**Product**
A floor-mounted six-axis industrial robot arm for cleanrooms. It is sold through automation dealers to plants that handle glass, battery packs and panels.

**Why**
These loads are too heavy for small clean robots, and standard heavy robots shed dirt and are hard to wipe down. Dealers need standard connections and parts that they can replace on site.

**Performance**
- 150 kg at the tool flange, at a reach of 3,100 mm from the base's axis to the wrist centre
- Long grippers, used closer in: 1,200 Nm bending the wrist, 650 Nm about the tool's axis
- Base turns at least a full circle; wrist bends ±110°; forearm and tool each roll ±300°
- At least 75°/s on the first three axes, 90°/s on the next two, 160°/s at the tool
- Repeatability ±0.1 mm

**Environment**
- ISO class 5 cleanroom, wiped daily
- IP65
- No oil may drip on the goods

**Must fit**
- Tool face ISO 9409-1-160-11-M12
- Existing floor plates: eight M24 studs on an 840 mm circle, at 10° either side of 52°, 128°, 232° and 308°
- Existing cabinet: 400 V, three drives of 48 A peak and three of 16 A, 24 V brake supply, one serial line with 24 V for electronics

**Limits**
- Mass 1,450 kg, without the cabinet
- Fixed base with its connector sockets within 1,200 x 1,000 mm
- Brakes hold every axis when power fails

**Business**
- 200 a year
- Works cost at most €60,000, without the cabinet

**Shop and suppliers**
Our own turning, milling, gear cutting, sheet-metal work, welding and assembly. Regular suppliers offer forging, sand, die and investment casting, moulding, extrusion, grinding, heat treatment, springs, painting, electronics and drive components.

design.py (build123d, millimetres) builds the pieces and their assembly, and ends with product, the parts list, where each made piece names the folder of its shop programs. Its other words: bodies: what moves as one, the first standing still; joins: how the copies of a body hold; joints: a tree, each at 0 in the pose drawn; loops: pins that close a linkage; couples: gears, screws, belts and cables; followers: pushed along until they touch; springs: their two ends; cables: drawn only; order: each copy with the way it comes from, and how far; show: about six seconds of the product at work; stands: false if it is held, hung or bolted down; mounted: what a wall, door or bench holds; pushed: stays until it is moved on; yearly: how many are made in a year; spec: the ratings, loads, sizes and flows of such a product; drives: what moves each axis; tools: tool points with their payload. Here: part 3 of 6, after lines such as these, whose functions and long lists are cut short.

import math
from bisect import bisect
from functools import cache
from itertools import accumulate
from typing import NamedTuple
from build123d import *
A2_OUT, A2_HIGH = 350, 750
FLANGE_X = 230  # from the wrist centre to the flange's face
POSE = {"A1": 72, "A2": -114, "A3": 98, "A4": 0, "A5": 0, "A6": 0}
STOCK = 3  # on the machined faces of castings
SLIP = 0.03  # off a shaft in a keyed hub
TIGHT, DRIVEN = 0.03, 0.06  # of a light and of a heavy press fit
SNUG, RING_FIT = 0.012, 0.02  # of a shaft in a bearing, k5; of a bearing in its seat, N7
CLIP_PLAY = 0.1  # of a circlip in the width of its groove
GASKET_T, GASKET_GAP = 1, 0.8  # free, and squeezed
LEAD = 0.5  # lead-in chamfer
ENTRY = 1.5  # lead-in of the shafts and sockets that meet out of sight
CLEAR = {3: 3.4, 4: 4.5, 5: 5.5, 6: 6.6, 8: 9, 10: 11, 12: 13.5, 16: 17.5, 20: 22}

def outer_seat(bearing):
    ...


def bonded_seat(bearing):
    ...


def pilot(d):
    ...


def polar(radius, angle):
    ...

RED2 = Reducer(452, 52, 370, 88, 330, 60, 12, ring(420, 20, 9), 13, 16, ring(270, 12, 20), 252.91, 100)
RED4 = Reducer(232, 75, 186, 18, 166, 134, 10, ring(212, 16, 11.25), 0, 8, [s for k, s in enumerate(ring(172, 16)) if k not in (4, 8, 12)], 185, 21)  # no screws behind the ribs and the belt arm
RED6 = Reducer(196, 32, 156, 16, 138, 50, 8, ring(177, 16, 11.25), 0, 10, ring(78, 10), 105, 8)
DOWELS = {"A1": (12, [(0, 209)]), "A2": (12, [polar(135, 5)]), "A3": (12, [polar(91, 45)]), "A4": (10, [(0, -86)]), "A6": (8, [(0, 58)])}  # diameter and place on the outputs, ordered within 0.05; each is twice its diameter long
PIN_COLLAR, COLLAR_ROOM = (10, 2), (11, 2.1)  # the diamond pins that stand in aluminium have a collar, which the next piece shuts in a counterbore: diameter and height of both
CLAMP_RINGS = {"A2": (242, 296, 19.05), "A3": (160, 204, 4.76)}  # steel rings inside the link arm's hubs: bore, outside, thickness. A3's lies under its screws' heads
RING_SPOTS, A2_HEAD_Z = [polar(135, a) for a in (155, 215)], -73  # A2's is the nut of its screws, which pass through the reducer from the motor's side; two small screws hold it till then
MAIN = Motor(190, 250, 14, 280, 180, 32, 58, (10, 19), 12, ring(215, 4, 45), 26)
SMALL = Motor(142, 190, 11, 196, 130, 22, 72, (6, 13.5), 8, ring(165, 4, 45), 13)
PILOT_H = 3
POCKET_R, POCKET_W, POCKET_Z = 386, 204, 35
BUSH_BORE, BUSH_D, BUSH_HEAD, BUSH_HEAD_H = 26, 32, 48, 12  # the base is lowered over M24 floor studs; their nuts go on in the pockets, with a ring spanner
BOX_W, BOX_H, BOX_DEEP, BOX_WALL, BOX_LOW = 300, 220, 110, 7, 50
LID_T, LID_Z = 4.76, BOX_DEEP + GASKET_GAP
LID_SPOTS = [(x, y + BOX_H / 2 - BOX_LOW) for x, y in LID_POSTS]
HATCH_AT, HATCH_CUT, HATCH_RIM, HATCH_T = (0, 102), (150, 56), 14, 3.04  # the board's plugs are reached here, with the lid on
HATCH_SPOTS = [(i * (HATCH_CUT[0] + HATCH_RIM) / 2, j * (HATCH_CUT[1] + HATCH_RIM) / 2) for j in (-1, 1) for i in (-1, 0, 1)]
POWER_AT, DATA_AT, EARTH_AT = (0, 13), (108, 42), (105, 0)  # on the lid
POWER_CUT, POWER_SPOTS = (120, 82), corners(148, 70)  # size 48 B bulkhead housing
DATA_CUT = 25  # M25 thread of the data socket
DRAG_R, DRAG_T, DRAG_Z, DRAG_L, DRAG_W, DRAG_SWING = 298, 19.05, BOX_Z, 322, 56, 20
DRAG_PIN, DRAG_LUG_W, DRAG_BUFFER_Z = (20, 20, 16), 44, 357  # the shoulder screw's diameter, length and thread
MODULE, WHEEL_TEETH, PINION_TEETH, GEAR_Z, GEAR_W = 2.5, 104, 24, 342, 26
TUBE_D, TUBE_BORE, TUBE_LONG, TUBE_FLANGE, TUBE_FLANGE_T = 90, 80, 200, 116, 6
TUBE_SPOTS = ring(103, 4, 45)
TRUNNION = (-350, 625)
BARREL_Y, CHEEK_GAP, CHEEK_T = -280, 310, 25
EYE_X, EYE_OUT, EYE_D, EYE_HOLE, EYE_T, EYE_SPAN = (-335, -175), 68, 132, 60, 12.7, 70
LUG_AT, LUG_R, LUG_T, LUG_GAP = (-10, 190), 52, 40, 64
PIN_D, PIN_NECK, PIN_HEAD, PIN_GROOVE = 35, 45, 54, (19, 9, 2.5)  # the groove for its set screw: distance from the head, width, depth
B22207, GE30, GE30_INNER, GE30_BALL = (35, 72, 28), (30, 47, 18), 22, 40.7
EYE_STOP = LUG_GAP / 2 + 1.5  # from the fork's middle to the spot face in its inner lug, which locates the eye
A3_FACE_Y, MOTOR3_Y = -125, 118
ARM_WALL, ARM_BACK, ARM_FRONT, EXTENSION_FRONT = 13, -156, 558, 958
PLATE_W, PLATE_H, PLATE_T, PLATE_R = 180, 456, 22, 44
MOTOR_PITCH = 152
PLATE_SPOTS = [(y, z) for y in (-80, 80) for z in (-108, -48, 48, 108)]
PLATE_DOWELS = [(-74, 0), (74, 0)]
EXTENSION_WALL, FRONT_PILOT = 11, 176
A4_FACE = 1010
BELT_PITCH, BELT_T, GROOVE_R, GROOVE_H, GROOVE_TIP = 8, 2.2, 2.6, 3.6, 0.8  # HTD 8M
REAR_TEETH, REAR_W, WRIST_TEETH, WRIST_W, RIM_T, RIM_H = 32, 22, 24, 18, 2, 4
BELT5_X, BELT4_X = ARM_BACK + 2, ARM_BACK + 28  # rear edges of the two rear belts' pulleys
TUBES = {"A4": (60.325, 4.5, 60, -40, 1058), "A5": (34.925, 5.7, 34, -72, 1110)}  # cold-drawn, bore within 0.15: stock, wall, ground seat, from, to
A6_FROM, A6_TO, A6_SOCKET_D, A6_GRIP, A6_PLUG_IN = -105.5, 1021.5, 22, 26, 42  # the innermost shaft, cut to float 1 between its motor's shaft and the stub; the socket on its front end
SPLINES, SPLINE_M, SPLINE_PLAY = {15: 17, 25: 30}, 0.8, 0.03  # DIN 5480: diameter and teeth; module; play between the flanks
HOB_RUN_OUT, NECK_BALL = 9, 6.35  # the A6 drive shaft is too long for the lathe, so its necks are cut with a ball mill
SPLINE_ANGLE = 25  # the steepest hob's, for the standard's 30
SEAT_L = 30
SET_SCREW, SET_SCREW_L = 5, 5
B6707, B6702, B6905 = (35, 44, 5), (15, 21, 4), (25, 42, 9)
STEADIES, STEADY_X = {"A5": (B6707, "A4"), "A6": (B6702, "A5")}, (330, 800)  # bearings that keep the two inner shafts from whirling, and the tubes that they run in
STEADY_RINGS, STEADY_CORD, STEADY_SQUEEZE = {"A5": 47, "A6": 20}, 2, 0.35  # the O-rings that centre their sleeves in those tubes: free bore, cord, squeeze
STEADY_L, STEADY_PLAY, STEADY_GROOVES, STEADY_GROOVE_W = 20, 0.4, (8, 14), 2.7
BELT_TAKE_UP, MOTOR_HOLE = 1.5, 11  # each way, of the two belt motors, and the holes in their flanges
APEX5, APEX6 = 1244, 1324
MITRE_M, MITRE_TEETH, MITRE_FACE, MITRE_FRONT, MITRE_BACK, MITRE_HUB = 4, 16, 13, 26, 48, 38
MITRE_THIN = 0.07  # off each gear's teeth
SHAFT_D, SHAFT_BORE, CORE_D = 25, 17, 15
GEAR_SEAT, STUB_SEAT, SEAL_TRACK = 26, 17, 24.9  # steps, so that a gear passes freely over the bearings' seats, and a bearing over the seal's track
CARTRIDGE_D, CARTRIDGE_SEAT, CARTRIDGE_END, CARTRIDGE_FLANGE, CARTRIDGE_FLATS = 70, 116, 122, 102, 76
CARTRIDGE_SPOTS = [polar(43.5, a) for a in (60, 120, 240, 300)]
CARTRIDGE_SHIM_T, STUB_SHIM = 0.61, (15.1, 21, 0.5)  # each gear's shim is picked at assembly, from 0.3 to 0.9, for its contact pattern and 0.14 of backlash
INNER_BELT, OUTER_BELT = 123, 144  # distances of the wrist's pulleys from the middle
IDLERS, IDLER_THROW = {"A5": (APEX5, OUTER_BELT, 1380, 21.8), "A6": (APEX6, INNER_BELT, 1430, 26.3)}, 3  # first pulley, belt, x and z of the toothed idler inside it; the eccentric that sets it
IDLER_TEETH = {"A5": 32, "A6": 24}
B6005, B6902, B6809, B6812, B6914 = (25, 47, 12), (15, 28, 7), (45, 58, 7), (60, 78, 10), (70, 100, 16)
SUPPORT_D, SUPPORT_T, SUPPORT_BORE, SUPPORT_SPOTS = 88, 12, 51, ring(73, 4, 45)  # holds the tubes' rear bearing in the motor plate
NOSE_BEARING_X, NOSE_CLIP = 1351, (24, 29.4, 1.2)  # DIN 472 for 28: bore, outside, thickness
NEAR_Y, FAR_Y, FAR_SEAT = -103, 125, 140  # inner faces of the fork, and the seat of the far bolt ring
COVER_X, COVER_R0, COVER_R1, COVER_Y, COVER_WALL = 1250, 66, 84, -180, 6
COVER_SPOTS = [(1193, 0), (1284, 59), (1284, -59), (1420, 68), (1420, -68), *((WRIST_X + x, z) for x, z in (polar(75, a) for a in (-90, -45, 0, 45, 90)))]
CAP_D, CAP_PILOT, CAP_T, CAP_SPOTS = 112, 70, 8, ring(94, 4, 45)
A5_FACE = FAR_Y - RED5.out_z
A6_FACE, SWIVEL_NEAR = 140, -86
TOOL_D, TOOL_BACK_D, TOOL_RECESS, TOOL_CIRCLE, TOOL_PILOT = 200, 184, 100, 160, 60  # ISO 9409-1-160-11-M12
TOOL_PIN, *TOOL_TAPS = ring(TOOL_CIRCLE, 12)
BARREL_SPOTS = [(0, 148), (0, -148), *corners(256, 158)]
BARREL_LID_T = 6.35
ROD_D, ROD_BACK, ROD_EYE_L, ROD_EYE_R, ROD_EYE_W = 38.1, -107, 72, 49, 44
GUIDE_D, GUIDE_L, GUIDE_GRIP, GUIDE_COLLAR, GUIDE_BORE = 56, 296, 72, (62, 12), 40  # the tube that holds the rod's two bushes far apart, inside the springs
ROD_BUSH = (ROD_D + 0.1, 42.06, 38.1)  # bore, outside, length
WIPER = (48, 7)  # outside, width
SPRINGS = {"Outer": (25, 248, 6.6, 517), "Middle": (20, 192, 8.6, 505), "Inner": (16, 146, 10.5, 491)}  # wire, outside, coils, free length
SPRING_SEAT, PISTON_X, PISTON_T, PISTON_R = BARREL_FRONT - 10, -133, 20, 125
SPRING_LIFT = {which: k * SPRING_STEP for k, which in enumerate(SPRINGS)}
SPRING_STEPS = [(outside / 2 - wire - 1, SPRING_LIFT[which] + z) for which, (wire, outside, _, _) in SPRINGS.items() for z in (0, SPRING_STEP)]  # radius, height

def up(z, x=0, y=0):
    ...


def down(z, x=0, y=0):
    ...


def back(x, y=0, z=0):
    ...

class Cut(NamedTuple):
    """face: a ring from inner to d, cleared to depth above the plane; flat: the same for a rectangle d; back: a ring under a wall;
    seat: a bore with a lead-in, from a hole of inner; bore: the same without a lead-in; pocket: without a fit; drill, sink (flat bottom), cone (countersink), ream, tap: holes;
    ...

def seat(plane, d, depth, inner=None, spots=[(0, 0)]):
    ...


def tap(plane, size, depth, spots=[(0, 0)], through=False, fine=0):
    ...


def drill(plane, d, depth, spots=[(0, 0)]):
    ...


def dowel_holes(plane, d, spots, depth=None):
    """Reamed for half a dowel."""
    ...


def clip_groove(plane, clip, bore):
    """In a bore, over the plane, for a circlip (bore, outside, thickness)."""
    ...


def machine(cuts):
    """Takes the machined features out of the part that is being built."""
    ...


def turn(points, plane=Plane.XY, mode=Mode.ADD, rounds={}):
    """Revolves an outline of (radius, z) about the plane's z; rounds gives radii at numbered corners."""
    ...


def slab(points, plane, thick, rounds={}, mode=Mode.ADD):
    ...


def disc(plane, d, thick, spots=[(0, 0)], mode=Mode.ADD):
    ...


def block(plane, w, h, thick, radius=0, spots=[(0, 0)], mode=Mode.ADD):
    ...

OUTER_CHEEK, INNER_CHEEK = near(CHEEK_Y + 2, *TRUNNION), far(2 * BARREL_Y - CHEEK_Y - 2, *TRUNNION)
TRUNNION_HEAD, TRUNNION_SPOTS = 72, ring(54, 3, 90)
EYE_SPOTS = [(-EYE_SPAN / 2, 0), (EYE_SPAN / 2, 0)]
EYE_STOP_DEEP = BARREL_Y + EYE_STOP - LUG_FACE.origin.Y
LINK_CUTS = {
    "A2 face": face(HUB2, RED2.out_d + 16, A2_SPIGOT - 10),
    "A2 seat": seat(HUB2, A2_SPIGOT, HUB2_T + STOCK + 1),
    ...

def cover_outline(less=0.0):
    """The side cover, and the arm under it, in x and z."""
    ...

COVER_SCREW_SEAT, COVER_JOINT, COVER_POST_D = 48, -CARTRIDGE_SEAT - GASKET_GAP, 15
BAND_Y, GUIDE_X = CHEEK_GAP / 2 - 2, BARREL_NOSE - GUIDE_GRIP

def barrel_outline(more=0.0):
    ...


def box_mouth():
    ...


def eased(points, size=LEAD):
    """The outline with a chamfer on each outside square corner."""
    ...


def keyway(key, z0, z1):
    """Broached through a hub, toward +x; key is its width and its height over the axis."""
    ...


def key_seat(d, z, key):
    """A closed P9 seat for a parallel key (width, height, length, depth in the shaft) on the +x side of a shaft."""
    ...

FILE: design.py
def key_slot(d, z, length, width, wall):
    """A slot through a wall from the end at z, which slides over a key."""
    return Cut("slot", Plane((d / 2, 0, z), (0, 0, 1), (1, 0, 0)), (2 * length, width + 0.06), wall + 1)


def set_screw_holes(outside, bore, *heights):
    """Tapped through a hub, a quarter turn from its key."""
    return {"set screws": tap(Plane((0, outside / 2, 0), (0, 0, 1), (0, 1, 0)), SET_SCREW, (outside - bore) / 2 + 1, [(z, 0) for z in heights], True)}


def key_top(d, key):
    return key[0], d / 2 - key[3] + key[1]


LOW_KEY, LONG_KEY, SMALL_KEY, LARGE_KEY = (6, 4, 16, 2), (6, 4, 36, 2), (5, 5, 16, 3), (10, 8, 40, 5)  # DIN 6885


def lathed(profile, cuts={}):
    with BuildPart() as piece:
        turn(profile)
        if cuts:
            machine(cuts)
    return piece.part


def bush(bore, outside, length):
    return eased([(bore / 2, 0), (outside / 2, 0), (outside / 2, length), (bore / 2, length)], 0.3)


FOOT_BUSH = eased([(BUSH_BORE / 2, BUSH_HEAD_H), (BUSH_HEAD / 2, BUSH_HEAD_H), (BUSH_HEAD / 2, 0), ((BUSH_D + DRIVEN) / 2, 0), ((BUSH_D + DRIVEN) / 2, 5 - POCKET_Z), (BUSH_BORE / 2, 5 - POCKET_Z)])


def make_foot_bush():
    return lathed(FOOT_BUSH)


TUBE_TRACK = TUBE_D - 0.1  # ground for the lip seal
CABLE_TUBE = eased([(TUBE_BORE / 2, TUBE_FLANGE_T), (TUBE_FLANGE / 2, TUBE_FLANGE_T), (TUBE_FLANGE / 2, 0), (TUBE_TRACK / 2, 0), (TUBE_TRACK / 2, -TUBE_LONG), (TUBE_BORE / 2, -TUBE_LONG)], 1)
CABLE_TUBE_CUTS = {"holes": drill(up(TUBE_FLANGE_T), CLEAR[5], TUBE_FLANGE_T + 1, TUBE_SPOTS)}


def make_cable_tube():
    return lathed(CABLE_TUBE, CABLE_TUBE_CUTS)


def involute(r, teeth, module, backlash, angle=20):
    """Half the angle that a tooth takes at radius r."""
    base, inv = module * teeth / 2 * math.cos(math.radians(angle)), lambda a: math.tan(a) - a
    return math.degrees((math.pi / 2 - backlash / module) / teeth + inv(math.radians(angle)) - inv(math.acos(min(base / r, 1))))


BACKLASH = 0.12


def spur(teeth):
    """An involute gear's outline, with a tooth on +x."""
    pitch = MODULE * teeth / 2
    root, tip = pitch - 1.25 * MODULE, pitch + MODULE
    start = max(root, pitch * math.cos(math.radians(20)))
    radii = (start, (start + tip) / 2, tip)
    with BuildSketch() as sketch:
        with BuildLine():
            for k in range(teeth):
                left, right, after = ([polar(r, 360 * n / teeth + side * involute(r, teeth, MODULE, BACKLASH)) for r in radii] for n, side in ((k, -1), (k, 1), (k + 1, -1)))
                floor = [polar(root, 360 * n / teeth + side * (involute(start, teeth, MODULE, BACKLASH) + 0.6)) for n, side in ((k, 1), (k + 1, -1))] if start > root else []
                ThreePointArc(*left)
                Line(left[2], right[2])
                ThreePointArc(*right)
                Polyline(right[0], *floor, after[0])
        make_face()
    return sketch.sketch


def spline_shift(d):
    return (d / SPLINE_M - SPLINES[d] - 1.1) / 2


def spline_tip(d):
    return d - 0.2 * SPLINE_M


def spline_bore(d):
    return d - 2 * SPLINE_M


def spline(d, hub=False):
    """The corners of a splined shaft's section, or of the broach for its hub, with a tooth on +x. The hob cuts the shaft's roots deeper than the standard's"""
    teeth, shift = SPLINES[d], spline_shift(d) * SPLINE_M
    thin = SPLINE_PLAY * (not hub) - 2 * shift * math.tan(math.radians(SPLINE_ANGLE))
    low, root = spline_bore(d) / 2 - 0.05, SPLINE_M * (teeth / 2 - 1.25) + shift
    radii = (low, d / 2) if hub else (root, low, d / 2)
    return [polar(r, 360 * k / teeth + side * involute(r, teeth, SPLINE_M, thin, SPLINE_ANGLE)) for k in range(teeth) for side in (-1, 1) for r in radii[::-side]]


def spline_neck(d, z0, z1):
    """Room for the hob behind a spline: diameter, where it begins, width."""
    return d - 3, z0 - HOB_RUN_OUT if z0 else z1, HOB_RUN_OUT


def hobbed(d, z0, z1, corner=0):
    """Cuts a spline and its neck into an end of the shaft that is being built."""
    neck, z, width = spline_neck(d, z0, z1)
    with BuildSketch(Plane.XZ) as groove, Locations(((neck + d) / 2, z + width / 2)):
        RectangleRounded(d, width + 2 * corner, corner) if corner else Rectangle(d, width)
    revolve(groove.sketch, Axis.Z, mode=Mode.SUBTRACT)
    with BuildSketch(up(z0)) as gaps:
        Circle(d)
        Polygon(*spline(d), align=None, mode=Mode.SUBTRACT)
    extrude(gaps.sketch, z1 - z0, dir=(0, 0, 1), mode=Mode.SUBTRACT)


def broached(d, z0, z1):
    """Cuts a spline into the hub that is being built."""
    slab(spline(d, True), up(z0), z1 - z0, mode=Mode.SUBTRACT)


PINION_HUB, PINION_L = 46, MAIN.shaft_l - 4
PINION_BORE = MAIN.shaft_d
PINION_CUTS = set_screw_holes(PINION_HUB, PINION_BORE, 40)
PINION_TIP = MODULE * (PINION_TEETH + 2) / 2
PINION = [(PINION_BORE / 2 + LEAD, 0), (PINION_TIP, 0), (PINION_TIP, GEAR_W), (PINION_HUB / 2, GEAR_W), (PINION_HUB / 2, PINION_L - LEAD), (PINION_HUB / 2 - LEAD, PINION_L),
          (PINION_BORE / 2 + LEAD, PINION_L), (PINION_BORE / 2, PINION_L - LEAD), (PINION_BORE / 2, LEAD)]


def make_a1_pinion():
    with BuildPart() as pinion:
        turn(PINION)
        extrude(spur(PINION_TEETH), PINION_L, mode=Mode.INTERSECT)
        keyway(MAIN.key, 0, PINION_L)
        machine(PINION_CUTS)
    return pinion.part


A3_SHAFT_L = MOTOR3_Y - 4 - A3_FACE_Y - 15
A3_SHAFT = eased([(PINION_BORE / 2, 0), (25, 0), (25, 66), (MAIN.shaft_d / 2 - 0.01, 75), (MAIN.shaft_d / 2 - 0.01, A3_SHAFT_L), (0, A3_SHAFT_L), (0, 56), (PINION_BORE / 2, 56)])
A3_SHAFT_CUTS = {"slot": key_slot(50, 0, 56, MAIN.key[0], 10), "key seat": key_seat(MAIN.shaft_d, A3_SHAFT_L - 25, LARGE_KEY)}
A3_HUB_CUTS = set_screw_holes(50, PINION_BORE, 30)


def make_a3_input_shaft():
    return lathed(A3_SHAFT, A3_SHAFT_CUTS | A3_HUB_CUTS)


# ---------------------------------------------------------------- toothed belt pulleys: the teeth run from z = 0 to their width
def pulley_r(teeth):
    return round(teeth * BELT_PITCH / math.pi / 2 - 0.686, 2)


def groove_flank(teeth):
    """Half of the groove on +x: where the tip's radius leaves the outside, where it meets the root's radius, and the bottom."""
    r = pulley_r(teeth)
    root, tip, apart = r - GROOVE_H + GROOVE_R, r - GROOVE_TIP, GROOVE_R + GROOVE_TIP
    out = Vector(polar(1, math.degrees(math.acos((root ** 2 + tip ** 2 - apart ** 2) / (2 * root * tip)))))
    return out * r, (Vector(root, 0) * GROOVE_TIP + out * tip * GROOVE_R) / apart, Vector(r - GROOVE_H, 0)


def grooves(teeth, width):
    land, flank, bottom = groove_flank(teeth)
    other_land, other_flank = Vector(land.X, -land.Y), Vector(flank.X, -flank.Y)
    with BuildSketch() as sketch:
        Circle(pulley_r(teeth) + 1)
        with BuildLine():
            for k in range(teeth):
                a, b, c, d, e = (p.rotate(Axis.Z, 360 * k / teeth) for p in (other_land, other_flank, bottom, flank, land))
                RadiusArc(a, b, -GROOVE_TIP)
                ThreePointArc(b, c, d)
                RadiusArc(d, e, -GROOVE_TIP)
                RadiusArc(e, a.rotate(Axis.Z, 360 / teeth), -pulley_r(teeth))
        make_face(mode=Mode.SUBTRACT)
    extrude(sketch.sketch, width, dir=(0, 0, 1), mode=Mode.SUBTRACT)


def toothed(profile, teeth, width, key=None, cuts={}, key_from=None):
    with BuildPart() as pulley:
        turn(profile)
        grooves(teeth, width)
        if key:
            keyway(key, key_from or min(z for _, z in profile), max(z for _, z in profile))
        if cuts:
            machine(cuts)
    return pulley.part


def rim(teeth, width):
    """The toothed part of an outline, with the flange at its far end."""
    r = pulley_r(teeth)
    return [(r, 0), (r, width), (r + RIM_H, width), (r + RIM_H, width + RIM_T)]


WRIST_PULLEY = eased([((SHAFT_D - TIGHT) / 2, 0), *rim(WRIST_TEETH, WRIST_W), ((SHAFT_D - TIGHT) / 2, WRIST_W + RIM_T)])
CUP_DEEP, CORE_PULLEY_L = B6905[2] + 1, 28  # the core pulley runs on a ball bearing in its cup, under the belt
CORE_PULLEY = eased([(bonded_seat(B6905) / 2, 0), *rim(WRIST_TEETH, WRIST_W), (16, WRIST_W + RIM_T), (16, CORE_PULLEY_L), ((CORE_D - TIGHT) / 2, CORE_PULLEY_L), ((CORE_D - TIGHT) / 2, CUP_DEEP + 1),
                     (18, CUP_DEEP + 1), (18, CUP_DEEP), (bonded_seat(B6905) / 2, CUP_DEEP)])
MOTOR_PULLEY = eased([(SMALL.shaft_d / 2, 0), *rim(REAR_TEETH, REAR_W), (20, REAR_W + RIM_T), (20, 40), (SMALL.shaft_d / 2, 40)])
MOTOR_PULLEY_CUTS = set_screw_holes(40, SMALL.shaft_d, 32)
HUB5_L, HUB4_L = TUBES["A5"][3] + SEAT_L - BELT5_X, TUBES["A4"][3] + SEAT_L - BELT4_X
JOURNAL5_R = (B6809[0] + SNUG) / 2
A5_PULLEY = eased([((TUBES["A5"][2] - TIGHT) / 2, -9), (JOURNAL5_R, -9), (JOURNAL5_R, -2), (24, -2), (24, 0), *rim(REAR_TEETH, REAR_W), (24, 24), (24, 26), (JOURNAL5_R, 26), (JOURNAL5_R, 35),
                   (22, 36), (22, HUB5_L), ((TUBES["A5"][2] - TIGHT) / 2, HUB5_L)])
HUB4_R, HUB4_BORE = 36, TUBES["A4"][2] - DRIVEN
A4_PULLEY = eased([(bonded_seat(B6809) / 2, 0), *rim(REAR_TEETH, REAR_W), (HUB4_R, 24), (HUB4_R, HUB4_L), (HUB4_BORE / 2, HUB4_L), (HUB4_BORE / 2, HUB4_L - SEAT_L - 6), (SUPPORT_BORE / 2, HUB4_L - SEAT_L - 6),
                   (SUPPORT_BORE / 2, B6809[2]), (bonded_seat(B6809) / 2, B6809[2])])
HUB4_KEYWAY = HUB4_L - SEAT_L  # where it begins
COUPLING_D, COUPLING_L, COUPLING_DEEP = 33, 100, 69
SOCKET_BORE = 13.5  # reamed, before the spline is broached
COUPLING_BLANK = eased([(SOCKET_BORE / 2, 0), (COUPLING_D / 2, 0), (COUPLING_D / 2, COUPLING_L), (SOCKET_BORE / 2 + ENTRY, COUPLING_L), (SOCKET_BORE / 2, COUPLING_L - ENTRY)])
COUPLING_MOUTH, COUPLING_SLOT = seat(down(0), SMALL.shaft_d, COUPLING_DEEP, 0), key_slot(COUPLING_D, 0, COUPLING_DEEP - 2, SMALL.key[0], (COUPLING_D - SMALL.shaft_d) / 2)
COUPLING_CUTS = set_screw_holes(COUPLING_D, SMALL.shaft_d, 34)
IDLER_W = WRIST_W + RIM_T
IDLER_SEAT = (IDLER_W - B6905[2]) / 2


def idler_pulley(axis):
    """Wider than its belt can wander between the flanges of the other two pulleys."""
    r, bore = pulley_r(IDLER_TEETH[axis]), outer_seat(B6905) / 2
    return eased([(bore, 0), (r, 0), (r, IDLER_W), (bore - 2, IDLER_W), (bore - 2, IDLER_W - IDLER_SEAT), (bore, IDLER_W - IDLER_SEAT)])


def make_a5_idler_pulley():
    return toothed(idler_pulley("A5"), IDLER_TEETH["A5"], IDLER_W)


def make_a6_idler_pulley():
    return toothed(idler_pulley("A6"), IDLER_TEETH["A6"], IDLER_W)


def make_wrist_pulley():
    return toothed(WRIST_PULLEY, WRIST_TEETH, WRIST_W, key_top(SHAFT_D, LOW_KEY))


def make_core_pulley():
    return toothed(CORE_PULLEY, WRIST_TEETH, WRIST_W, key_top(CORE_D, SMALL_KEY))


def make_motor_pulley():
    return toothed(MOTOR_PULLEY, REAR_TEETH, REAR_W, SMALL.key, MOTOR_PULLEY_CUTS)

def make_a5_tube_pulley():
    return toothed(A5_PULLEY, REAR_TEETH, REAR_W, key_top(TUBES["A5"][2], LOW_KEY))


def make_a4_tube_pulley():
    return toothed(A4_PULLEY, REAR_TEETH, REAR_W, key_top(TUBES["A4"][2], LOW_KEY), key_from=HUB4_KEYWAY)


def make_a6_coupling():
    """It stays on the motor, and slides off the shaft's spline with it."""
    with BuildPart() as coupling:
        turn(COUPLING_BLANK)
        broached(CORE_D, 0, COUPLING_L)
        machine(COUPLING_CUTS | {"mouth": COUPLING_MOUTH, "slot": COUPLING_SLOT})
    return coupling.part


# ---------------------------------------------------------------- the three concentric drive shafts: z = 0 at the rear end
def tube_length(axis):
    return TUBES[axis][4] - TUBES[axis][3]


FRONT_SEAT_L, SOCKET_L = 112, 32
TUBE_LEAD = (0.45, 2)  # into the rear end of a bore, for the O-rings: a side, and long
TUBE_CUTS = {axis: {"rear key seat": key_seat(TUBES[axis][2], SEAT_L / 2, LOW_KEY)} for axis in TUBES}
TUBE_CUTS["A4"]["front key seat"] = key_seat(TUBES["A4"][2], tube_length("A4") - 26, LONG_KEY)
A6_SHAFT_L, A6_SOCKET_L = A6_TO - A6_FROM, A6_GRIP + A6_PLUG_IN
A6_SPLINES = [(0, 36), (A6_SHAFT_L - A6_GRIP, A6_SHAFT_L)]
A6_SOCKET = eased([(SOCKET_BORE / 2, 0), (A6_SOCKET_D / 2, 0), (A6_SOCKET_D / 2, A6_SOCKET_L), (SOCKET_BORE / 2 + ENTRY, A6_SOCKET_L), (SOCKET_BORE / 2, A6_SOCKET_L - ENTRY)])


def tube_bore(axis):
    return TUBES[axis][0] - 2 * TUBES[axis][1]


def tube_outline(axis, *nose):
    (d, _, ground, _, _), bore = TUBES[axis], tube_bore(axis) / 2
    return [(bore, TUBE_LEAD[1]), (bore + TUBE_LEAD[0], 0), (ground / 2, 0), (ground / 2, SEAT_L), (d / 2, SEAT_L), *nose]


def make_a4_drive_tube():
    (d, _, ground, _, _), end = TUBES["A4"], tube_length("A4")
    return lathed(tube_outline("A4", (d / 2, end - FRONT_SEAT_L), ((ground + SNUG) / 2, end - FRONT_SEAT_L), ((ground + SNUG) / 2, end), (tube_bore("A4") / 2, end)), TUBE_CUTS["A4"])


def make_a5_drive_tube():
    end, bore = tube_length("A5"), tube_bore("A5") / 2
    with BuildPart() as tube:
        turn(tube_outline("A5", (TUBES["A5"][0] / 2, end), (bore + ENTRY, end), (bore, end - ENTRY)))
        broached(SHAFT_D, end - SOCKET_L, end)
        machine(TUBE_CUTS["A5"])
    return tube.part


def make_a6_drive_shaft():
    with BuildPart() as shaft:
        disc(Plane.XY, spline_tip(CORE_D), A6_SHAFT_L)
        disc(up(A6_SPLINES[0][1]), CORE_D - SLIP, A6_SPLINES[1][0] - A6_SPLINES[0][1])
        for span in A6_SPLINES:
            hobbed(CORE_D, *span, NECK_BALL / 2)
    return shaft.part


def make_a6_socket():
    with BuildPart() as socket:
        turn(A6_SOCKET)
        broached(CORE_D, 0, A6_SOCKET_L)
    return socket.part


def steady_floor(axis):
    """The diameter that the O-rings lie on."""
    return round(tube_bore(STEADIES[axis][1]) - 2 * (STEADY_CORD - STEADY_SQUEEZE), 1)


def steady_sleeve(axis):
    """Outline and grooves. The bearing is pressed in at z = 0, up to a shoulder; the greased O-rings slide along the tube with some 50 N."""
    size, r = STEADIES[axis][0], round(tube_bore(STEADIES[axis][1]) - STEADY_PLAY, 1) / 2
    seat_r, bore = outer_seat(size) / 2, (0.6 * size[0] + 0.4 * size[1]) / 2
    return (eased([(seat_r, 0), (r, 0), (r, STEADY_L), (bore, STEADY_L), (bore, size[2]), (seat_r, size[2])], 0.3),
            [(steady_floor(axis), z - STEADY_GROOVE_W / 2, STEADY_GROOVE_W) for z in STEADY_GROOVES])


def make_a5_steady_sleeve():
    return grooved(*steady_sleeve("A5"))


def make_a6_steady_sleeve():
    return grooved(*steady_sleeve("A6"))


# To change the rear belts, the three motors and the four screws under the middle one come out; the plate then slides off this support, and the belts pass over it.
SUPPORT = eased([(outer_seat(B6809) / 2, 0), (pilot(SUPPORT_D) / 2, 0), (pilot(SUPPORT_D) / 2, SUPPORT_T), (SUPPORT_BORE / 2, SUPPORT_T), (SUPPORT_BORE / 2, B6809[2]), (outer_seat(B6809) / 2, B6809[2])])
SUPPORT_CUTS = {"screws": tap(up(SUPPORT_T), 5, SUPPORT_T + 1, SUPPORT_SPOTS, True)}


def make_tube_support():
    return lathed(SUPPORT, SUPPORT_CUTS)


MOTOR_SPOTS = [(0, k * MOTOR_PITCH) for k in (1, 0, -1)]
PLATE_CUTS = {
    "middle motor seat": seat(up(PLATE_T), SMALL.pilot_d, PILOT_H + 1, 0),
    "belt motor seats": seat(up(PLATE_T), SMALL.pilot_d + 2 * BELT_TAKE_UP, PILOT_H + 1, 0, MOTOR_SPOTS[::2]),
    "pulley ways": Cut("pocket", up(PLATE_T), 96, PLATE_T + 0.5, MOTOR_SPOTS[::2]),
    "coupling way": Cut("pocket", up(PLATE_T), SUPPORT_BORE, PLATE_T + 0.5),
    "motor screws": tap(up(PLATE_T), 8, 16, [(x, y + z) for _, z in MOTOR_SPOTS for x, y in SMALL.spots]),
    "holes": drill(up(PLATE_T), CLEAR[8], PLATE_T + 0.5, PLATE_SPOTS),
    "support holes": drill(up(PLATE_T - PILOT_H - 1), CLEAR[5], PLATE_T - SUPPORT_T - PILOT_H, SUPPORT_SPOTS),
    "support countersinks": Cut("cone", up(PLATE_T - PILOT_H - 1), 11.2, 0, SUPPORT_SPOTS),
    "support seat": seat(down(0), SUPPORT_D, SUPPORT_T, SUPPORT_BORE),
    "collar room": Cut("sink", down(0), *COLLAR_ROOM, PLATE_DOWELS[-1:]),
    "dowels": dowel_holes(down(0), 8, PLATE_DOWELS),
}


def make_motor_plate():
    with BuildPart() as plate:
        block(Plane.XY, PLATE_W, PLATE_H, PLATE_T, PLATE_R)
        machine(PLATE_CUTS)
    return plate.part


HOUSING_L = A4_FACE - EXTENSION_FRONT
A4_HOUSING = eased([(outer_seat(B6812) / 2, -8), (pilot(FRONT_PILOT) / 2, -8), (pilot(FRONT_PILOT) / 2, 0), (RED4.flange_d / 2, 0), (RED4.flange_d / 2, HOUSING_L), (RED4.pilot_d / 2, HOUSING_L),
                    (RED4.pilot_d / 2, HOUSING_L - RED4.pilot_l - 2), (80, HOUSING_L - RED4.pilot_l - 2), (74, 8), (36, 8), (36, B6812[2] - 8), (outer_seat(B6812) / 2, B6812[2] - 8)])
A4_HOUSING_CUTS = {"holes": drill(up(HOUSING_L), CLEAR[10], HOUSING_L + 1, RED4.case_spots)}


def make_a4_housing():
    return lathed(A4_HOUSING, A4_HOUSING_CUTS)


# ---------------------------------------------------------------- mitre gears and their cartridges: z = 0 at the cones' apex
CARTRIDGE_UNDER = CARTRIDGE_SEAT + CARTRIDGE_SHIM_T
CARTRIDGE = eased([(outer_seat(B6005) / 2, MITRE_BACK), ((CARTRIDGE_D - 0.02) / 2, MITRE_BACK), ((CARTRIDGE_D - 0.02) / 2, CARTRIDGE_UNDER), (CARTRIDGE_FLANGE / 2, CARTRIDGE_UNDER), (CARTRIDGE_FLANGE / 2, CARTRIDGE_END),
                   (outer_seat(B6005) / 2, CARTRIDGE_END), (outer_seat(B6005) / 2, CARTRIDGE_END - B6005[2]), (21, CARTRIDGE_END - B6005[2]), (21, MITRE_BACK + B6005[2]), (outer_seat(B6005) / 2, MITRE_BACK + B6005[2])])
CARTRIDGE_CUTS = {
    "flats": Cut("flat", up(CARTRIDGE_SEAT - 1), (20, 90), 8, [(side * (CARTRIDGE_FLATS / 2 + 10), 0) for side in (1, -1)]),
    "holes": drill(up(CARTRIDGE_END), CLEAR[5], CARTRIDGE_END - CARTRIDGE_SEAT + 1, CARTRIDGE_SPOTS),
    "countersinks": Cut("cone", up(CARTRIDGE_END), 11.2, 0, CARTRIDGE_SPOTS),
}


def make_bearing_cartridge():
    return lathed(CARTRIDGE, CARTRIDGE_CUTS)


def cartridge_shim_outline():
    with BuildSketch() as sketch:
        Circle(CARTRIDGE_FLANGE / 2)
        Rectangle(CARTRIDGE_FLATS, CARTRIDGE_FLANGE + 2, mode=Mode.INTERSECT)
        Circle(CARTRIDGE_D / 2 + 0.3, mode=Mode.SUBTRACT)
        with Locations(*CARTRIDGE_SPOTS):
            Circle(CLEAR[5] / 2, mode=Mode.SUBTRACT)
    return sketch.sketch


def make_cartridge_shim():
    with BuildPart() as shim:
        extrude(cartridge_shim_outline(), CARTRIDGE_SHIM_T, dir=(0, 0, 1))
    return shim.part


PULLEY_L = WRIST_W + RIM_T
GEAR_KEY_Z, GEAR_STEP = (MITRE_FRONT + MITRE_BACK) / 2, MITRE_BACK - LEAD
TRACK = (MITRE_BACK + B6005[2] + 1, CARTRIDGE_END - B6005[2] - LEAD)  # from, to
A5_SPLINE = (APEX5 - TUBES["A5"][4] - 2, OUTER_BELT + PULLEY_L)  # from, to


def gear_shaft(belt, rings=0, more=0, splined=False):
    """Outline and key seats of a shaft whose pulley begins at belt, and that runs on by more. With rings it is hollow, and its head holds that many: the seal, and a bearing behind it."""
    end, r, neck = belt + PULLEY_L + more, (SHAFT_D + SNUG) / 2, MITRE_FRONT - 3
    if rings:
        top, bore = neck - 1 - rings * B6902[2], outer_seat(B6902) / 2
        head = [(SHAFT_BORE / 2, end), (SHAFT_BORE / 2, neck), (11, neck), (11, neck - 1), (bore, neck - 1), (bore, top), (17, top), (17, MITRE_FRONT)]
    else:
        head = [(0, end), (0, neck), (16, neck), (16, MITRE_FRONT)]
    seats = [(GEAR_SEAT / 2, MITRE_FRONT), (GEAR_SEAT / 2, GEAR_STEP), (r, GEAR_STEP), (r, TRACK[0]), *((SEAL_TRACK / 2, z) for z in TRACK), (r, TRACK[1])]
    tip, cuts = spline_tip(SHAFT_D) / 2 if splined else r, {"gear key seat": key_seat(GEAR_SEAT, GEAR_KEY_Z, LOW_KEY)}
    if splined:
        seats += [(r, A5_SPLINE[0]), (tip, A5_SPLINE[0])]
    else:
        cuts["pulley key seat"] = key_seat(SHAFT_D, belt + PULLEY_L / 2, LOW_KEY)
    return eased([*head, *seats, (tip, end - ENTRY), (tip - ENTRY, end)]), cuts


SHAFT_SHAPES = {"A5 input shaft": (OUTER_BELT, 2, 0, True), "Long gear shaft": (OUTER_BELT,), "Short gear shaft": (INNER_BELT,), "A6 hollow shaft": (INNER_BELT, 1, CUP_DEEP + 1)}


def make_a5_input_shaft():
    with BuildPart() as shaft:
        add(lathed(*gear_shaft(*SHAFT_SHAPES["A5 input shaft"])))
        hobbed(SHAFT_D, *A5_SPLINE)
    return shaft.part


def make_long_gear_shaft():
    return lathed(*gear_shaft(*SHAFT_SHAPES["Long gear shaft"]))


def make_short_gear_shaft():
    return lathed(*gear_shaft(*SHAFT_SHAPES["Short gear shaft"]))


def make_a6_hollow_shaft():
    return lathed(*gear_shaft(*SHAFT_SHAPES["A6 hollow shaft"]))


# As the wrist goes on, the stub's greased spline enters its socket first, that of the A5 input shaft next, and the spigot last; the motors are rocked by a tooth's pitch, with the brakes released.
# A screw in the stub's nose clamps bearing, spacer, shim and gear against its collar; a shoulder and a circlip hold that bearing in the wrist body.
STUB_FRONT, STUB_STEP, STUB_BACK = APEX6 - NOSE_BEARING_X - B6902[2], APEX6 - APEX5 + MITRE_FRONT, APEX6 - A6_TO - 0.5
STUB_NOSE, STUB_SHOULDER, STUB_COLLAR_D, STUB_COLLAR = STUB_FRONT + 1, MITRE_FRONT + LEAD, 21, MITRE_BACK + 6
STUB_TAIL, STUB_JOURNAL = spline_tip(CORE_D), CORE_D + SNUG
A6_STUB = eased([(0, STUB_NOSE), (STUB_JOURNAL / 2, STUB_NOSE), (STUB_JOURNAL / 2, STUB_SHOULDER), (STUB_SEAT / 2, STUB_SHOULDER), (STUB_SEAT / 2, MITRE_BACK), (STUB_COLLAR_D / 2, MITRE_BACK),
                 (STUB_COLLAR_D / 2, STUB_COLLAR), (STUB_JOURNAL / 2, STUB_COLLAR), (STUB_JOURNAL / 2, STUB_STEP), (STUB_TAIL / 2, STUB_STEP), (STUB_TAIL / 2, STUB_BACK - ENTRY), (STUB_TAIL / 2 - ENTRY, STUB_BACK), (0, STUB_BACK)])
A6_STUB_CUTS = {"gear key seat": key_seat(STUB_SEAT, GEAR_KEY_Z, SMALL_KEY)}
STUB_SPLINE, STUB_SCREW, STUB_WASHER = (STUB_BACK - A6_PLUG_IN - 2, STUB_BACK), tap(down(STUB_NOSE), 6, 16), (6.4, 17, 3)
STUB_SPACER = (CORE_D + 0.2, 19, MITRE_FRONT - STUB_SHIM[2] - STUB_FRONT - B6902[2])
CORE_END, CORE_TOP, CORE_FLAT, CORE_FLAT_L, CORE_WEB = -A5_FACE, OUTER_BELT + CORE_PULLEY_L, 5.5, 38, 6  # a screw draws the core shaft against a web in the reducer's input
A5_CORE = eased([(0, CORE_END), (CORE_D / 2, CORE_END), (CORE_D / 2, CORE_TOP), (0, CORE_TOP)])
A5_CORE_CUTS = {"key seat": key_seat(CORE_D, CORE_TOP - SMALL_KEY[2] / 2 - 1, SMALL_KEY),
                "flat": Cut("flat", Plane((CORE_FLAT, 0, CORE_END), (0, 0, 1), (1, 0, 0)), (2 * CORE_FLAT_L, 80), 3)}
DRAW_SCREW = tap(down(CORE_END), 6, 16)


def make_a6_stub_shaft():
    with BuildPart() as shaft:
        turn(A6_STUB)
        hobbed(CORE_D, *STUB_SPLINE)
        machine(A6_STUB_CUTS | {"screw": STUB_SCREW})
    return shaft.part


def make_stub_spacer():
    return lathed(bush(*STUB_SPACER))


def make_a5_core_shaft():
    return lathed(A5_CORE, A5_CORE_CUTS | {"draw screw": DRAW_SCREW})


# ---------------------------------------------------------------- eccentric posts of the belts' idlers: z = 0 on the wrist's side face
CIRCLIP = (23.9, 30, 1.2)  # DIN 471 for 25: bore, outside, thickness
POST_GRIP = {"A5": 33, "A6": 13}  # under the screw's head


def idler_z(axis, wide=B6905[2]):
    """Where the bearing begins, or whatever of that width lies in the belt's plane."""
    return IDLERS[axis][1] + (PULLEY_L - wide) / 2 - CARTRIDGE_SEAT


def idler_post(axis):
    """Outline, groove and holes. A pin spanner turns the post about its screw, which then clamps it."""
    shoulder, r = idler_z(axis), (B6905[0] + SNUG) / 2
    end = shoulder + B6905[2] + 4
    cuts = {"hole": drill(up(end), CLEAR[8], end + 1, [(IDLER_THROW, 0)]), "counterbore": Cut("sink", up(end), 14, end - POST_GRIP[axis], [(IDLER_THROW, 0)]), "spanner hole": Cut("sink", up(end), 4, 6, [(-8, 0)])}
    return eased([(0, 0), (15, 0), (15, shoulder), (r, shoulder), (r, end), (0, end)]), [(CIRCLIP[0], shoulder + B6905[2], CIRCLIP[2] + CLIP_PLAY)], cuts


def grooved(profile, slots, cuts={}):
    """slots: each groove's diameter, where it begins, and its width."""
    with BuildPart() as piece:
        turn(profile)
        for d, z, width in slots:
            turn([(d / 2, z), (d, z), (d, z + width), (d / 2, z + width)], mode=Mode.SUBTRACT)
        if cuts:
            machine(cuts)
    return piece.part


def make_a5_idler_post():
    return grooved(*idler_post("A5"))


def make_a6_idler_post():
    return grooved(*idler_post("A6"))


MITRE_CONE = MITRE_M * MITRE_TEETH / 2 * math.sqrt(2)
MITRE_TOE = 1 - MITRE_FACE / MITRE_CONE


def on_cone(across, height, scale=1.0):
    """A point of a tooth gap's section, height over the pitch cone, at that share of the cone distance."""
    return Vector(MITRE_CONE + height, across * math.sqrt(2), MITRE_CONE - height) * (scale / math.sqrt(2))


def mitre_gap():
    """Half a gap's section at the heel as (across, height): three points of the flank's arc, and the bottom of the round root."""
    teeth = MITRE_TEETH * math.sqrt(2)
    radii = [MITRE_CONE + h for h in (1.2 * MITRE_M, 0.2 * MITRE_M, -0.62 * MITRE_M)]
    flank = [(y, x - MITRE_CONE) for x, y in (polar(r, 180 / teeth - involute(r, teeth, MITRE_M, MITRE_THIN)) for r in radii)]
    return flank, (0, flank[2][1] - 0.97 * flank[2][0])


def mitre_blank(bore):
    cone = lambda height, scale: (round(on_cone(0, height, scale).X, 2), round(on_cone(0, height, scale).Z, 2))
    toe, heel, foot = cone(MITRE_M, MITRE_TOE), cone(MITRE_M, 1), cone(-2 * MITRE_M, 1)
    r = (bore - TIGHT) / 2
    return [(r + LEAD, MITRE_FRONT), (toe[0] + toe[1] - MITRE_FRONT, MITRE_FRONT), toe, heel, foot, (MITRE_HUB / 2, foot[1]), (MITRE_HUB / 2, MITRE_BACK - LEAD), (MITRE_HUB / 2 - LEAD, MITRE_BACK),
            (r + LEAD, MITRE_BACK), (r, MITRE_BACK - LEAD), (r, MITRE_FRONT + LEAD)]


def mitre_gear(bore, key):
    flank, bottom = mitre_gap()
    ends = []
    for scale in (MITRE_TOE - 0.04, 1.06):
        left, right = ([on_cone(side * a, h, scale) for a, h in flank] for side in (1, -1))
        ends.append(Wire([Edge.make_three_point_arc(*left), Edge.make_three_point_arc(left[2], on_cone(*bottom, scale), right[2]), Edge.make_three_point_arc(*right[::-1]), Edge.make_line(right[0], left[0])]))
    with BuildPart() as gear:
        turn(mitre_blank(bore))
        with PolarLocations(0, MITRE_TEETH):
            add(Solid.make_loft(ends, True), mode=Mode.SUBTRACT)
        keyway(key_top(bore, key), MITRE_FRONT, MITRE_BACK)
    return gear.part


def make_mitre_gear():
    return mitre_gear(GEAR_SEAT, LOW_KEY)


def make_stub_mitre_gear():
    return mitre_gear(STUB_SEAT, SMALL_KEY)


CAP_REACH = FAR_SEAT - FAR_Y + 5
CENTRING_CAP = eased([(0, CAP_T - 2), (34, CAP_T - 2), (36, CAP_T), (CAP_D / 2, CAP_T), (CAP_D / 2, 0), (pilot(CAP_PILOT) / 2, 0), (pilot(CAP_PILOT) / 2, -CAP_REACH), (0, -CAP_REACH)])
CENTRING_CAP_CUTS = {"holes": drill(up(CAP_T), CLEAR[5], CAP_T + 1, CAP_SPOTS), "access hole": tap(up(CAP_T - 2), 16, CAP_T + CAP_REACH, through=True)}


def make_centring_cap():
    return lathed(CENTRING_CAP, CENTRING_CAP_CUTS)


TOOL_T = FLANGE_X - A6_FACE - RED6.out_z
TOOL_FLANGE = eased([(0, 6), (TOOL_PILOT / 2, 6), (TOOL_PILOT / 2, 0), (TOOL_BACK_D / 2, 0), (TOOL_BACK_D / 2, 12), (TOOL_D / 2, 20), (TOOL_D / 2, TOOL_T), (TOOL_RECESS / 2, TOOL_T),
                     (TOOL_RECESS / 2, TOOL_T - 8), (0, TOOL_T - 8)], 1)
TOOL_CUTS = {
    "holes": drill(up(TOOL_T - 8), CLEAR[10], TOOL_T - 7, RED6.out_spots),
    "counterbores": Cut("sink", up(TOOL_T - 8), 17.5, 11, RED6.out_spots),
    "tool screws": tap(up(TOOL_T), 12, 20, TOOL_TAPS),
    "pin hole": Cut("ream", up(TOOL_T), 12, 12, [TOOL_PIN]),
}
TOOL_DOWEL = dowel_holes(down(0), DOWELS["A6"][0], [(x, -y) for x, y in DOWELS["A6"][1]])


def make_tool_flange():  # ISO 9409-1-160-11-M12
    return lathed(TOOL_FLANGE, TOOL_CUTS | {"dowel": TOOL_DOWEL})


# ---------------------------------------------------------------- counterbalance
LUG = (LINK_AT := Pos(A2_OUT, 0, A2_HIGH) * Rot(0, POSE["A2"], 0)) * Pos(LUG_AT[0], BARREL_Y, LUG_AT[1])
REACH = math.hypot(LUG.position.X - TRUNNION[0], LUG.position.Z - TRUNNION[1])
ROD_L = round(REACH - ROD_EYE_L - ROD_BACK)
ROD_START = REACH - ROD_EYE_L - ROD_L
PISTON_HUB = ROD_BACK - PISTON_X
PISTON = eased([(15.5, -PISTON_T), (PISTON_R, -PISTON_T), (PISTON_R, 0), *SPRING_STEPS, (35, SPRING_STEPS[-1][1]), (35, PISTON_HUB + 4), (ROD_D / 2 + 0.1, PISTON_HUB + 4), (ROD_D / 2 + 0.1, PISTON_HUB),
                (11, PISTON_HUB), (11, 2), (15.5, 2)])
BUSH_SEAT, BUSH_Z = ROD_BUSH[1] - RING_FIT, (0, GUIDE_L - WIPER[1] - ROD_BUSH[2])
ROD_GUIDE = eased([(BUSH_SEAT / 2, 0), (GUIDE_D / 2 - 0.5, 0), (GUIDE_D / 2 - 0.5, GUIDE_L - GUIDE_GRIP - 2), ((GUIDE_D + DRIVEN) / 2, GUIDE_L - GUIDE_GRIP), ((GUIDE_D + DRIVEN) / 2, GUIDE_L - GUIDE_COLLAR[1]),
                   (GUIDE_COLLAR[0] / 2, GUIDE_L - GUIDE_COLLAR[1]), (GUIDE_COLLAR[0] / 2, GUIDE_L), (WIPER[0] / 2, GUIDE_L), (WIPER[0] / 2, GUIDE_L - WIPER[1]), (BUSH_SEAT / 2, GUIDE_L - WIPER[1]),
                   (BUSH_SEAT / 2, BUSH_Z[1]), (GUIDE_BORE / 2, BUSH_Z[1]), (GUIDE_BORE / 2, ROD_BUSH[2]), (BUSH_SEAT / 2, ROD_BUSH[2])])
ROD_CUTS = {"piston screw": tap(down(0), 20, 40), "eye stud": tap(up(ROD_L), 20, 34)}
TRUNNION_FLOAT = 0.8  # between each pin's shoulder and its bearing: more than the cheeks close under load
TRUNNION_D, TRUNNION_JOURNAL = PIN_D - 0.02, GE30[0] - 0.02
TRUNNION_STEP = BARREL_Y - BAND_Y - OUTER_CHEEK.origin.Y - TRUNNION_FLOAT
TRUNNION_L = TRUNNION_STEP + GE30_INNER
TRUNNION_PIN = eased([(0, 10), (TRUNNION_HEAD / 2, 10), (TRUNNION_HEAD / 2, 0), (TRUNNION_D / 2, 0), (TRUNNION_D / 2, -TRUNNION_STEP), (TRUNNION_JOURNAL / 2, -TRUNNION_STEP), (TRUNNION_JOURNAL / 2, -TRUNNION_L), (0, -TRUNNION_L)])
TRUNNION_CUTS = {"holes": drill(up(10), CLEAR[6], 11, TRUNNION_SPOTS), "counterbores": Cut("sink", up(10), 11, 6, TRUNNION_SPOTS)}
EYE_SPACER = (PIN_D + 0.2, PIN_NECK - 0.4, EYE_STOP - B22207[2] / 2)
EYE_PIN_L = EYE_STOP_DEEP + LINK_CUTS["pin seat"].depth - 2
EYE_PIN_NECK = EYE_STOP_DEEP - EYE_SPACER[2] - B22207[2] - 0.1  # driven into the outer lug; its shoulder shuts the bearing in
EYE_PIN = eased([(0, 5), (PIN_HEAD / 2, 5), (PIN_HEAD / 2, 0), ((PIN_NECK + DRIVEN) / 2, 0), ((PIN_NECK + DRIVEN) / 2, -EYE_PIN_NECK), ((PIN_D + RING_FIT) / 2, -EYE_PIN_NECK),
                 ((PIN_D + RING_FIT) / 2, -EYE_PIN_L), (0, -EYE_PIN_L)])
EYE_PIN_CUTS = {"puller thread": tap(up(5), 12, 18)}
EYE_PIN_GROOVES = [(PIN_NECK - 2 * PIN_GROOVE[2], -PIN_GROOVE[0] - PIN_GROOVE[1] / 2, PIN_GROOVE[1])]
ROD_EYE_NECK, ROD_EYE_CORE, ROD_EYE_SHOULDER = 48, 56, 62
EYE_CLIP = (63, 75, 2.5)  # DIN 472 for 72: bore, outside, thickness
ROD_EYE_CUTS = {
    "shoulder": Cut("pocket", up(ROD_EYE_W / 2), ROD_EYE_SHOULDER, ROD_EYE_W + 1, inner=ROD_EYE_CORE),
    "bearing seat": seat(up(ROD_EYE_W / 2), outer_seat(B22207), (ROD_EYE_W + B22207[2]) / 2, ROD_EYE_SHOULDER),
    "circlip groove": clip_groove(up(B22207[2] / 2), EYE_CLIP, B22207[1]),
    "end face": Cut("flat", back(-ROD_EYE_L), (ROD_EYE_NECK + 4, ROD_EYE_W + 2), STOCK + 1),
    "stud": tap(back(-ROD_EYE_L), 20, ROD_EYE_L - B22207[1] / 2 + 2, through=True),
}


def make_spring_piston():
    return lathed(PISTON)


def make_rod_guide():
    return lathed(ROD_GUIDE)


def make_piston_rod():
    return lathed([(0, 0), (ROD_D / 2, 0), (ROD_D / 2, ROD_L), (0, ROD_L)], ROD_CUTS)


def make_trunnion_pin():
    return lathed(TRUNNION_PIN, TRUNNION_CUTS)


def make_eye_pin():
    return grooved(EYE_PIN, EYE_PIN_GROOVES, EYE_PIN_CUTS)


def make_eye_spacer():
    return lathed(bush(*EYE_SPACER))


def rod_eye_casting():
    with BuildPart() as eye:
        with BuildSketch() as sketch:
            Circle(ROD_EYE_R)
            Rectangle(ROD_EYE_L + STOCK, ROD_EYE_NECK, align=(Align.MAX, Align.CENTER))
            fillet(sketch.vertices().group_by(Axis.X)[1], 12)
        extrude(amount=ROD_EYE_W / 2, both=True)
        disc(up(-ROD_EYE_W), ROD_EYE_CORE, 2 * ROD_EYE_W, mode=Mode.SUBTRACT)
    return eye.part


def make_rod_eye():
    with BuildPart() as eye:
        add(rod_eye_casting())
        machine(ROD_EYE_CUTS)
    return eye.part


SPRING_L = {which: round(SPRING_SEAT - ROD_START + PISTON_HUB - 2 * lift, 2) for which, lift in SPRING_LIFT.items()}


def coil(which):
    wire, outside, _, _ = SPRINGS[which]
    return sleeve(outside - 2 * wire, outside, SPRING_L[which])


def make_outer_spring():
    return coil("Outer")


def make_middle_spring():
    return coil("Middle")


def make_inner_spring():
    return coil("Inner")


# ================================================================ sheet pieces
def barrel_lid_outline():
    with BuildSketch() as sketch:
        add(barrel_outline())
        with Locations(*BARREL_SPOTS):
            Circle(CLEAR[6] / 2, mode=Mode.SUBTRACT)
    return sketch.sketch


def make_barrel_lid():
    with BuildPart() as lid:
        extrude(barrel_lid_outline(), BARREL_LID_T, dir=(0, 0, 1))
    return lid.part


def eye_outline():
    with BuildSketch() as sketch:
        Circle(EYE_D / 2)
        with Locations((0, EYE_OUT - 10)):
            RectangleRounded(100, 54, 10)
        Circle(EYE_HOLE / 2, mode=Mode.SUBTRACT)
        with Locations(*((x, EYE_OUT) for x, _ in EYE_SPOTS)):
            Circle(CLEAR[10] / 2, mode=Mode.SUBTRACT)
    return sketch.sketch


def make_lashing_eye():
    with BuildPart() as eye:
        extrude(eye_outline(), EYE_T, dir=(0, 0, 1))
    return eye.part


LID_CUTS = {"connector screws": tap(up(LID_T, *POWER_AT), 6, LID_T + 1, POWER_SPOTS, True), "hatch screws": tap(up(LID_T, *HATCH_AT), 5, LID_T + 1, HATCH_SPOTS, True)}

def box_lid_outline():
    with BuildSketch() as sketch:
        with Locations((0, BOX_H / 2 - BOX_LOW)):
            RectangleRounded(BOX_W, BOX_H, 14)
        with Locations(POWER_AT):
            RectangleRounded(*POWER_CUT, 3, mode=Mode.SUBTRACT)
        with Locations(HATCH_AT):
            RectangleRounded(*HATCH_CUT, 6, mode=Mode.SUBTRACT)
        for d, spots in ((CLEAR[5], LID_SPOTS), (DATA_CUT + 0.4, [DATA_AT]), (CLEAR[8], [EARTH_AT])):
            with Locations(*spots):
                Circle(d / 2, mode=Mode.SUBTRACT)
    return sketch.sketch


def make_box_lid():
    with BuildPart() as lid:
        extrude(box_lid_outline(), LID_T, dir=(0, 0, 1))
        machine(LID_CUTS)
    return lid.part


def hatch_outline(gasket=False):
    with BuildSketch() as sketch:
        RectangleRounded(*(side + 2 * HATCH_RIM for side in HATCH_CUT), 7)
        with Locations(*HATCH_SPOTS):
            Circle(CLEAR[5] / 2, mode=Mode.SUBTRACT)
        if gasket:
            RectangleRounded(*HATCH_CUT, 6, mode=Mode.SUBTRACT)
    return sketch.sketch


def make_hatch():
    with BuildPart() as hatch:
        extrude(hatch_outline(), HATCH_T, dir=(0, 0, 1))
    return hatch.part


def make_hatch_gasket():
    with BuildPart() as gasket:
        extrude(hatch_outline(True), GASKET_T, dir=(0, 0, 1))
    return gasket.part


RING_TOP = up(CLAMP_RINGS["A2"][2])
RING_CUTS = {"threads": tap(RING_TOP, RED2.out_screw, RING_TOP.origin.Z + 3, RED2.out_spots, True), "holes": drill(RING_TOP, CLEAR[5], RING_TOP.origin.Z + 2, RING_SPOTS)._replace(mouth=11.2)}


def clamp_ring_outline(axis):
    (bore, outside, _), red = CLAMP_RINGS[axis], REDUCERS[axis]
    with BuildSketch() as sketch:
        Circle(outside / 2)
        Circle(bore / 2, mode=Mode.SUBTRACT)
        if axis == "A3":
            with Locations(*red.out_spots):
                Circle(CLEAR[red.out_screw] / 2, mode=Mode.SUBTRACT)
    return sketch.sketch


def clamp_ring(axis):
    with BuildPart() as part:
        extrude(clamp_ring_outline(axis), CLAMP_RINGS[axis][2], dir=(0, 0, 1))
        if axis == "A2":
            machine(RING_CUTS)
    return part.part


def make_a2_clamp_ring():
    return clamp_ring("A2")


def make_a3_clamp_ring():
    return clamp_ring("A3")


def drag_stop_outline():
    """Along y from its pivot. The head flares, so that a flank stands upright to its buffer at each end of the swing."""
    half = DRAG_W / 2
    side = [(half, 0), (half, DRAG_L - 90), (half - 11, DRAG_L - 35), (half + 2, DRAG_L)]
    with BuildSketch() as sketch:
        with BuildLine():
            Polyline(*side, *((-x, y) for x, y in side[::-1]))
            ThreePointArc((-half, 0), (0, -half), (half, 0))
        make_face()
        Circle(DRAG_PIN[0] / 2 + 0.15, mode=Mode.SUBTRACT)
    return sketch.sketch


def make_drag_stop():
    with BuildPart() as lever:
        extrude(drag_stop_outline(), DRAG_T, dir=(0, 0, 1))
    return lever.part


def lid_gasket_outline():
    with BuildSketch() as sketch:
        with Locations((0, BOX_H / 2 - BOX_LOW)):
            RectangleRounded(BOX_W, BOX_H, 14)
            add(box_mouth(), mode=Mode.SUBTRACT)
        with Locations(*LID_SPOTS):
            Circle(CLEAR[5] / 2, mode=Mode.SUBTRACT)
    return sketch.sketch


def cover_gasket_outline():
    with BuildSketch() as sketch:
        add(cover_outline())
        add(cover_outline(COVER_WALL), mode=Mode.SUBTRACT)
        with Locations(*COVER_SPOTS):
            Circle(COVER_POST_D / 2)
            Circle(CLEAR[5] / 2, mode=Mode.SUBTRACT)
    return sketch.sketch


def make_lid_gasket():
    with BuildPart() as gasket:
        extrude(lid_gasket_outline(), GASKET_T, dir=(0, 0, 1))
    return gasket.part


def make_cover_gasket():
    with BuildPart() as gasket:
        extrude(cover_gasket_outline(), GASKET_T, dir=(0, 0, 1))
    return gasket.part


def mandrel(hole, corner, lip, radius):
    """The inside of a spun shell: flat from its hole, round a corner, and conical to the lip (radius, z)."""
    with BuildLine() as inside:
        FilletPolyline((hole / 2, 0), (corner, 0), lip, radius=radius)
    return Wire(inside.edges())
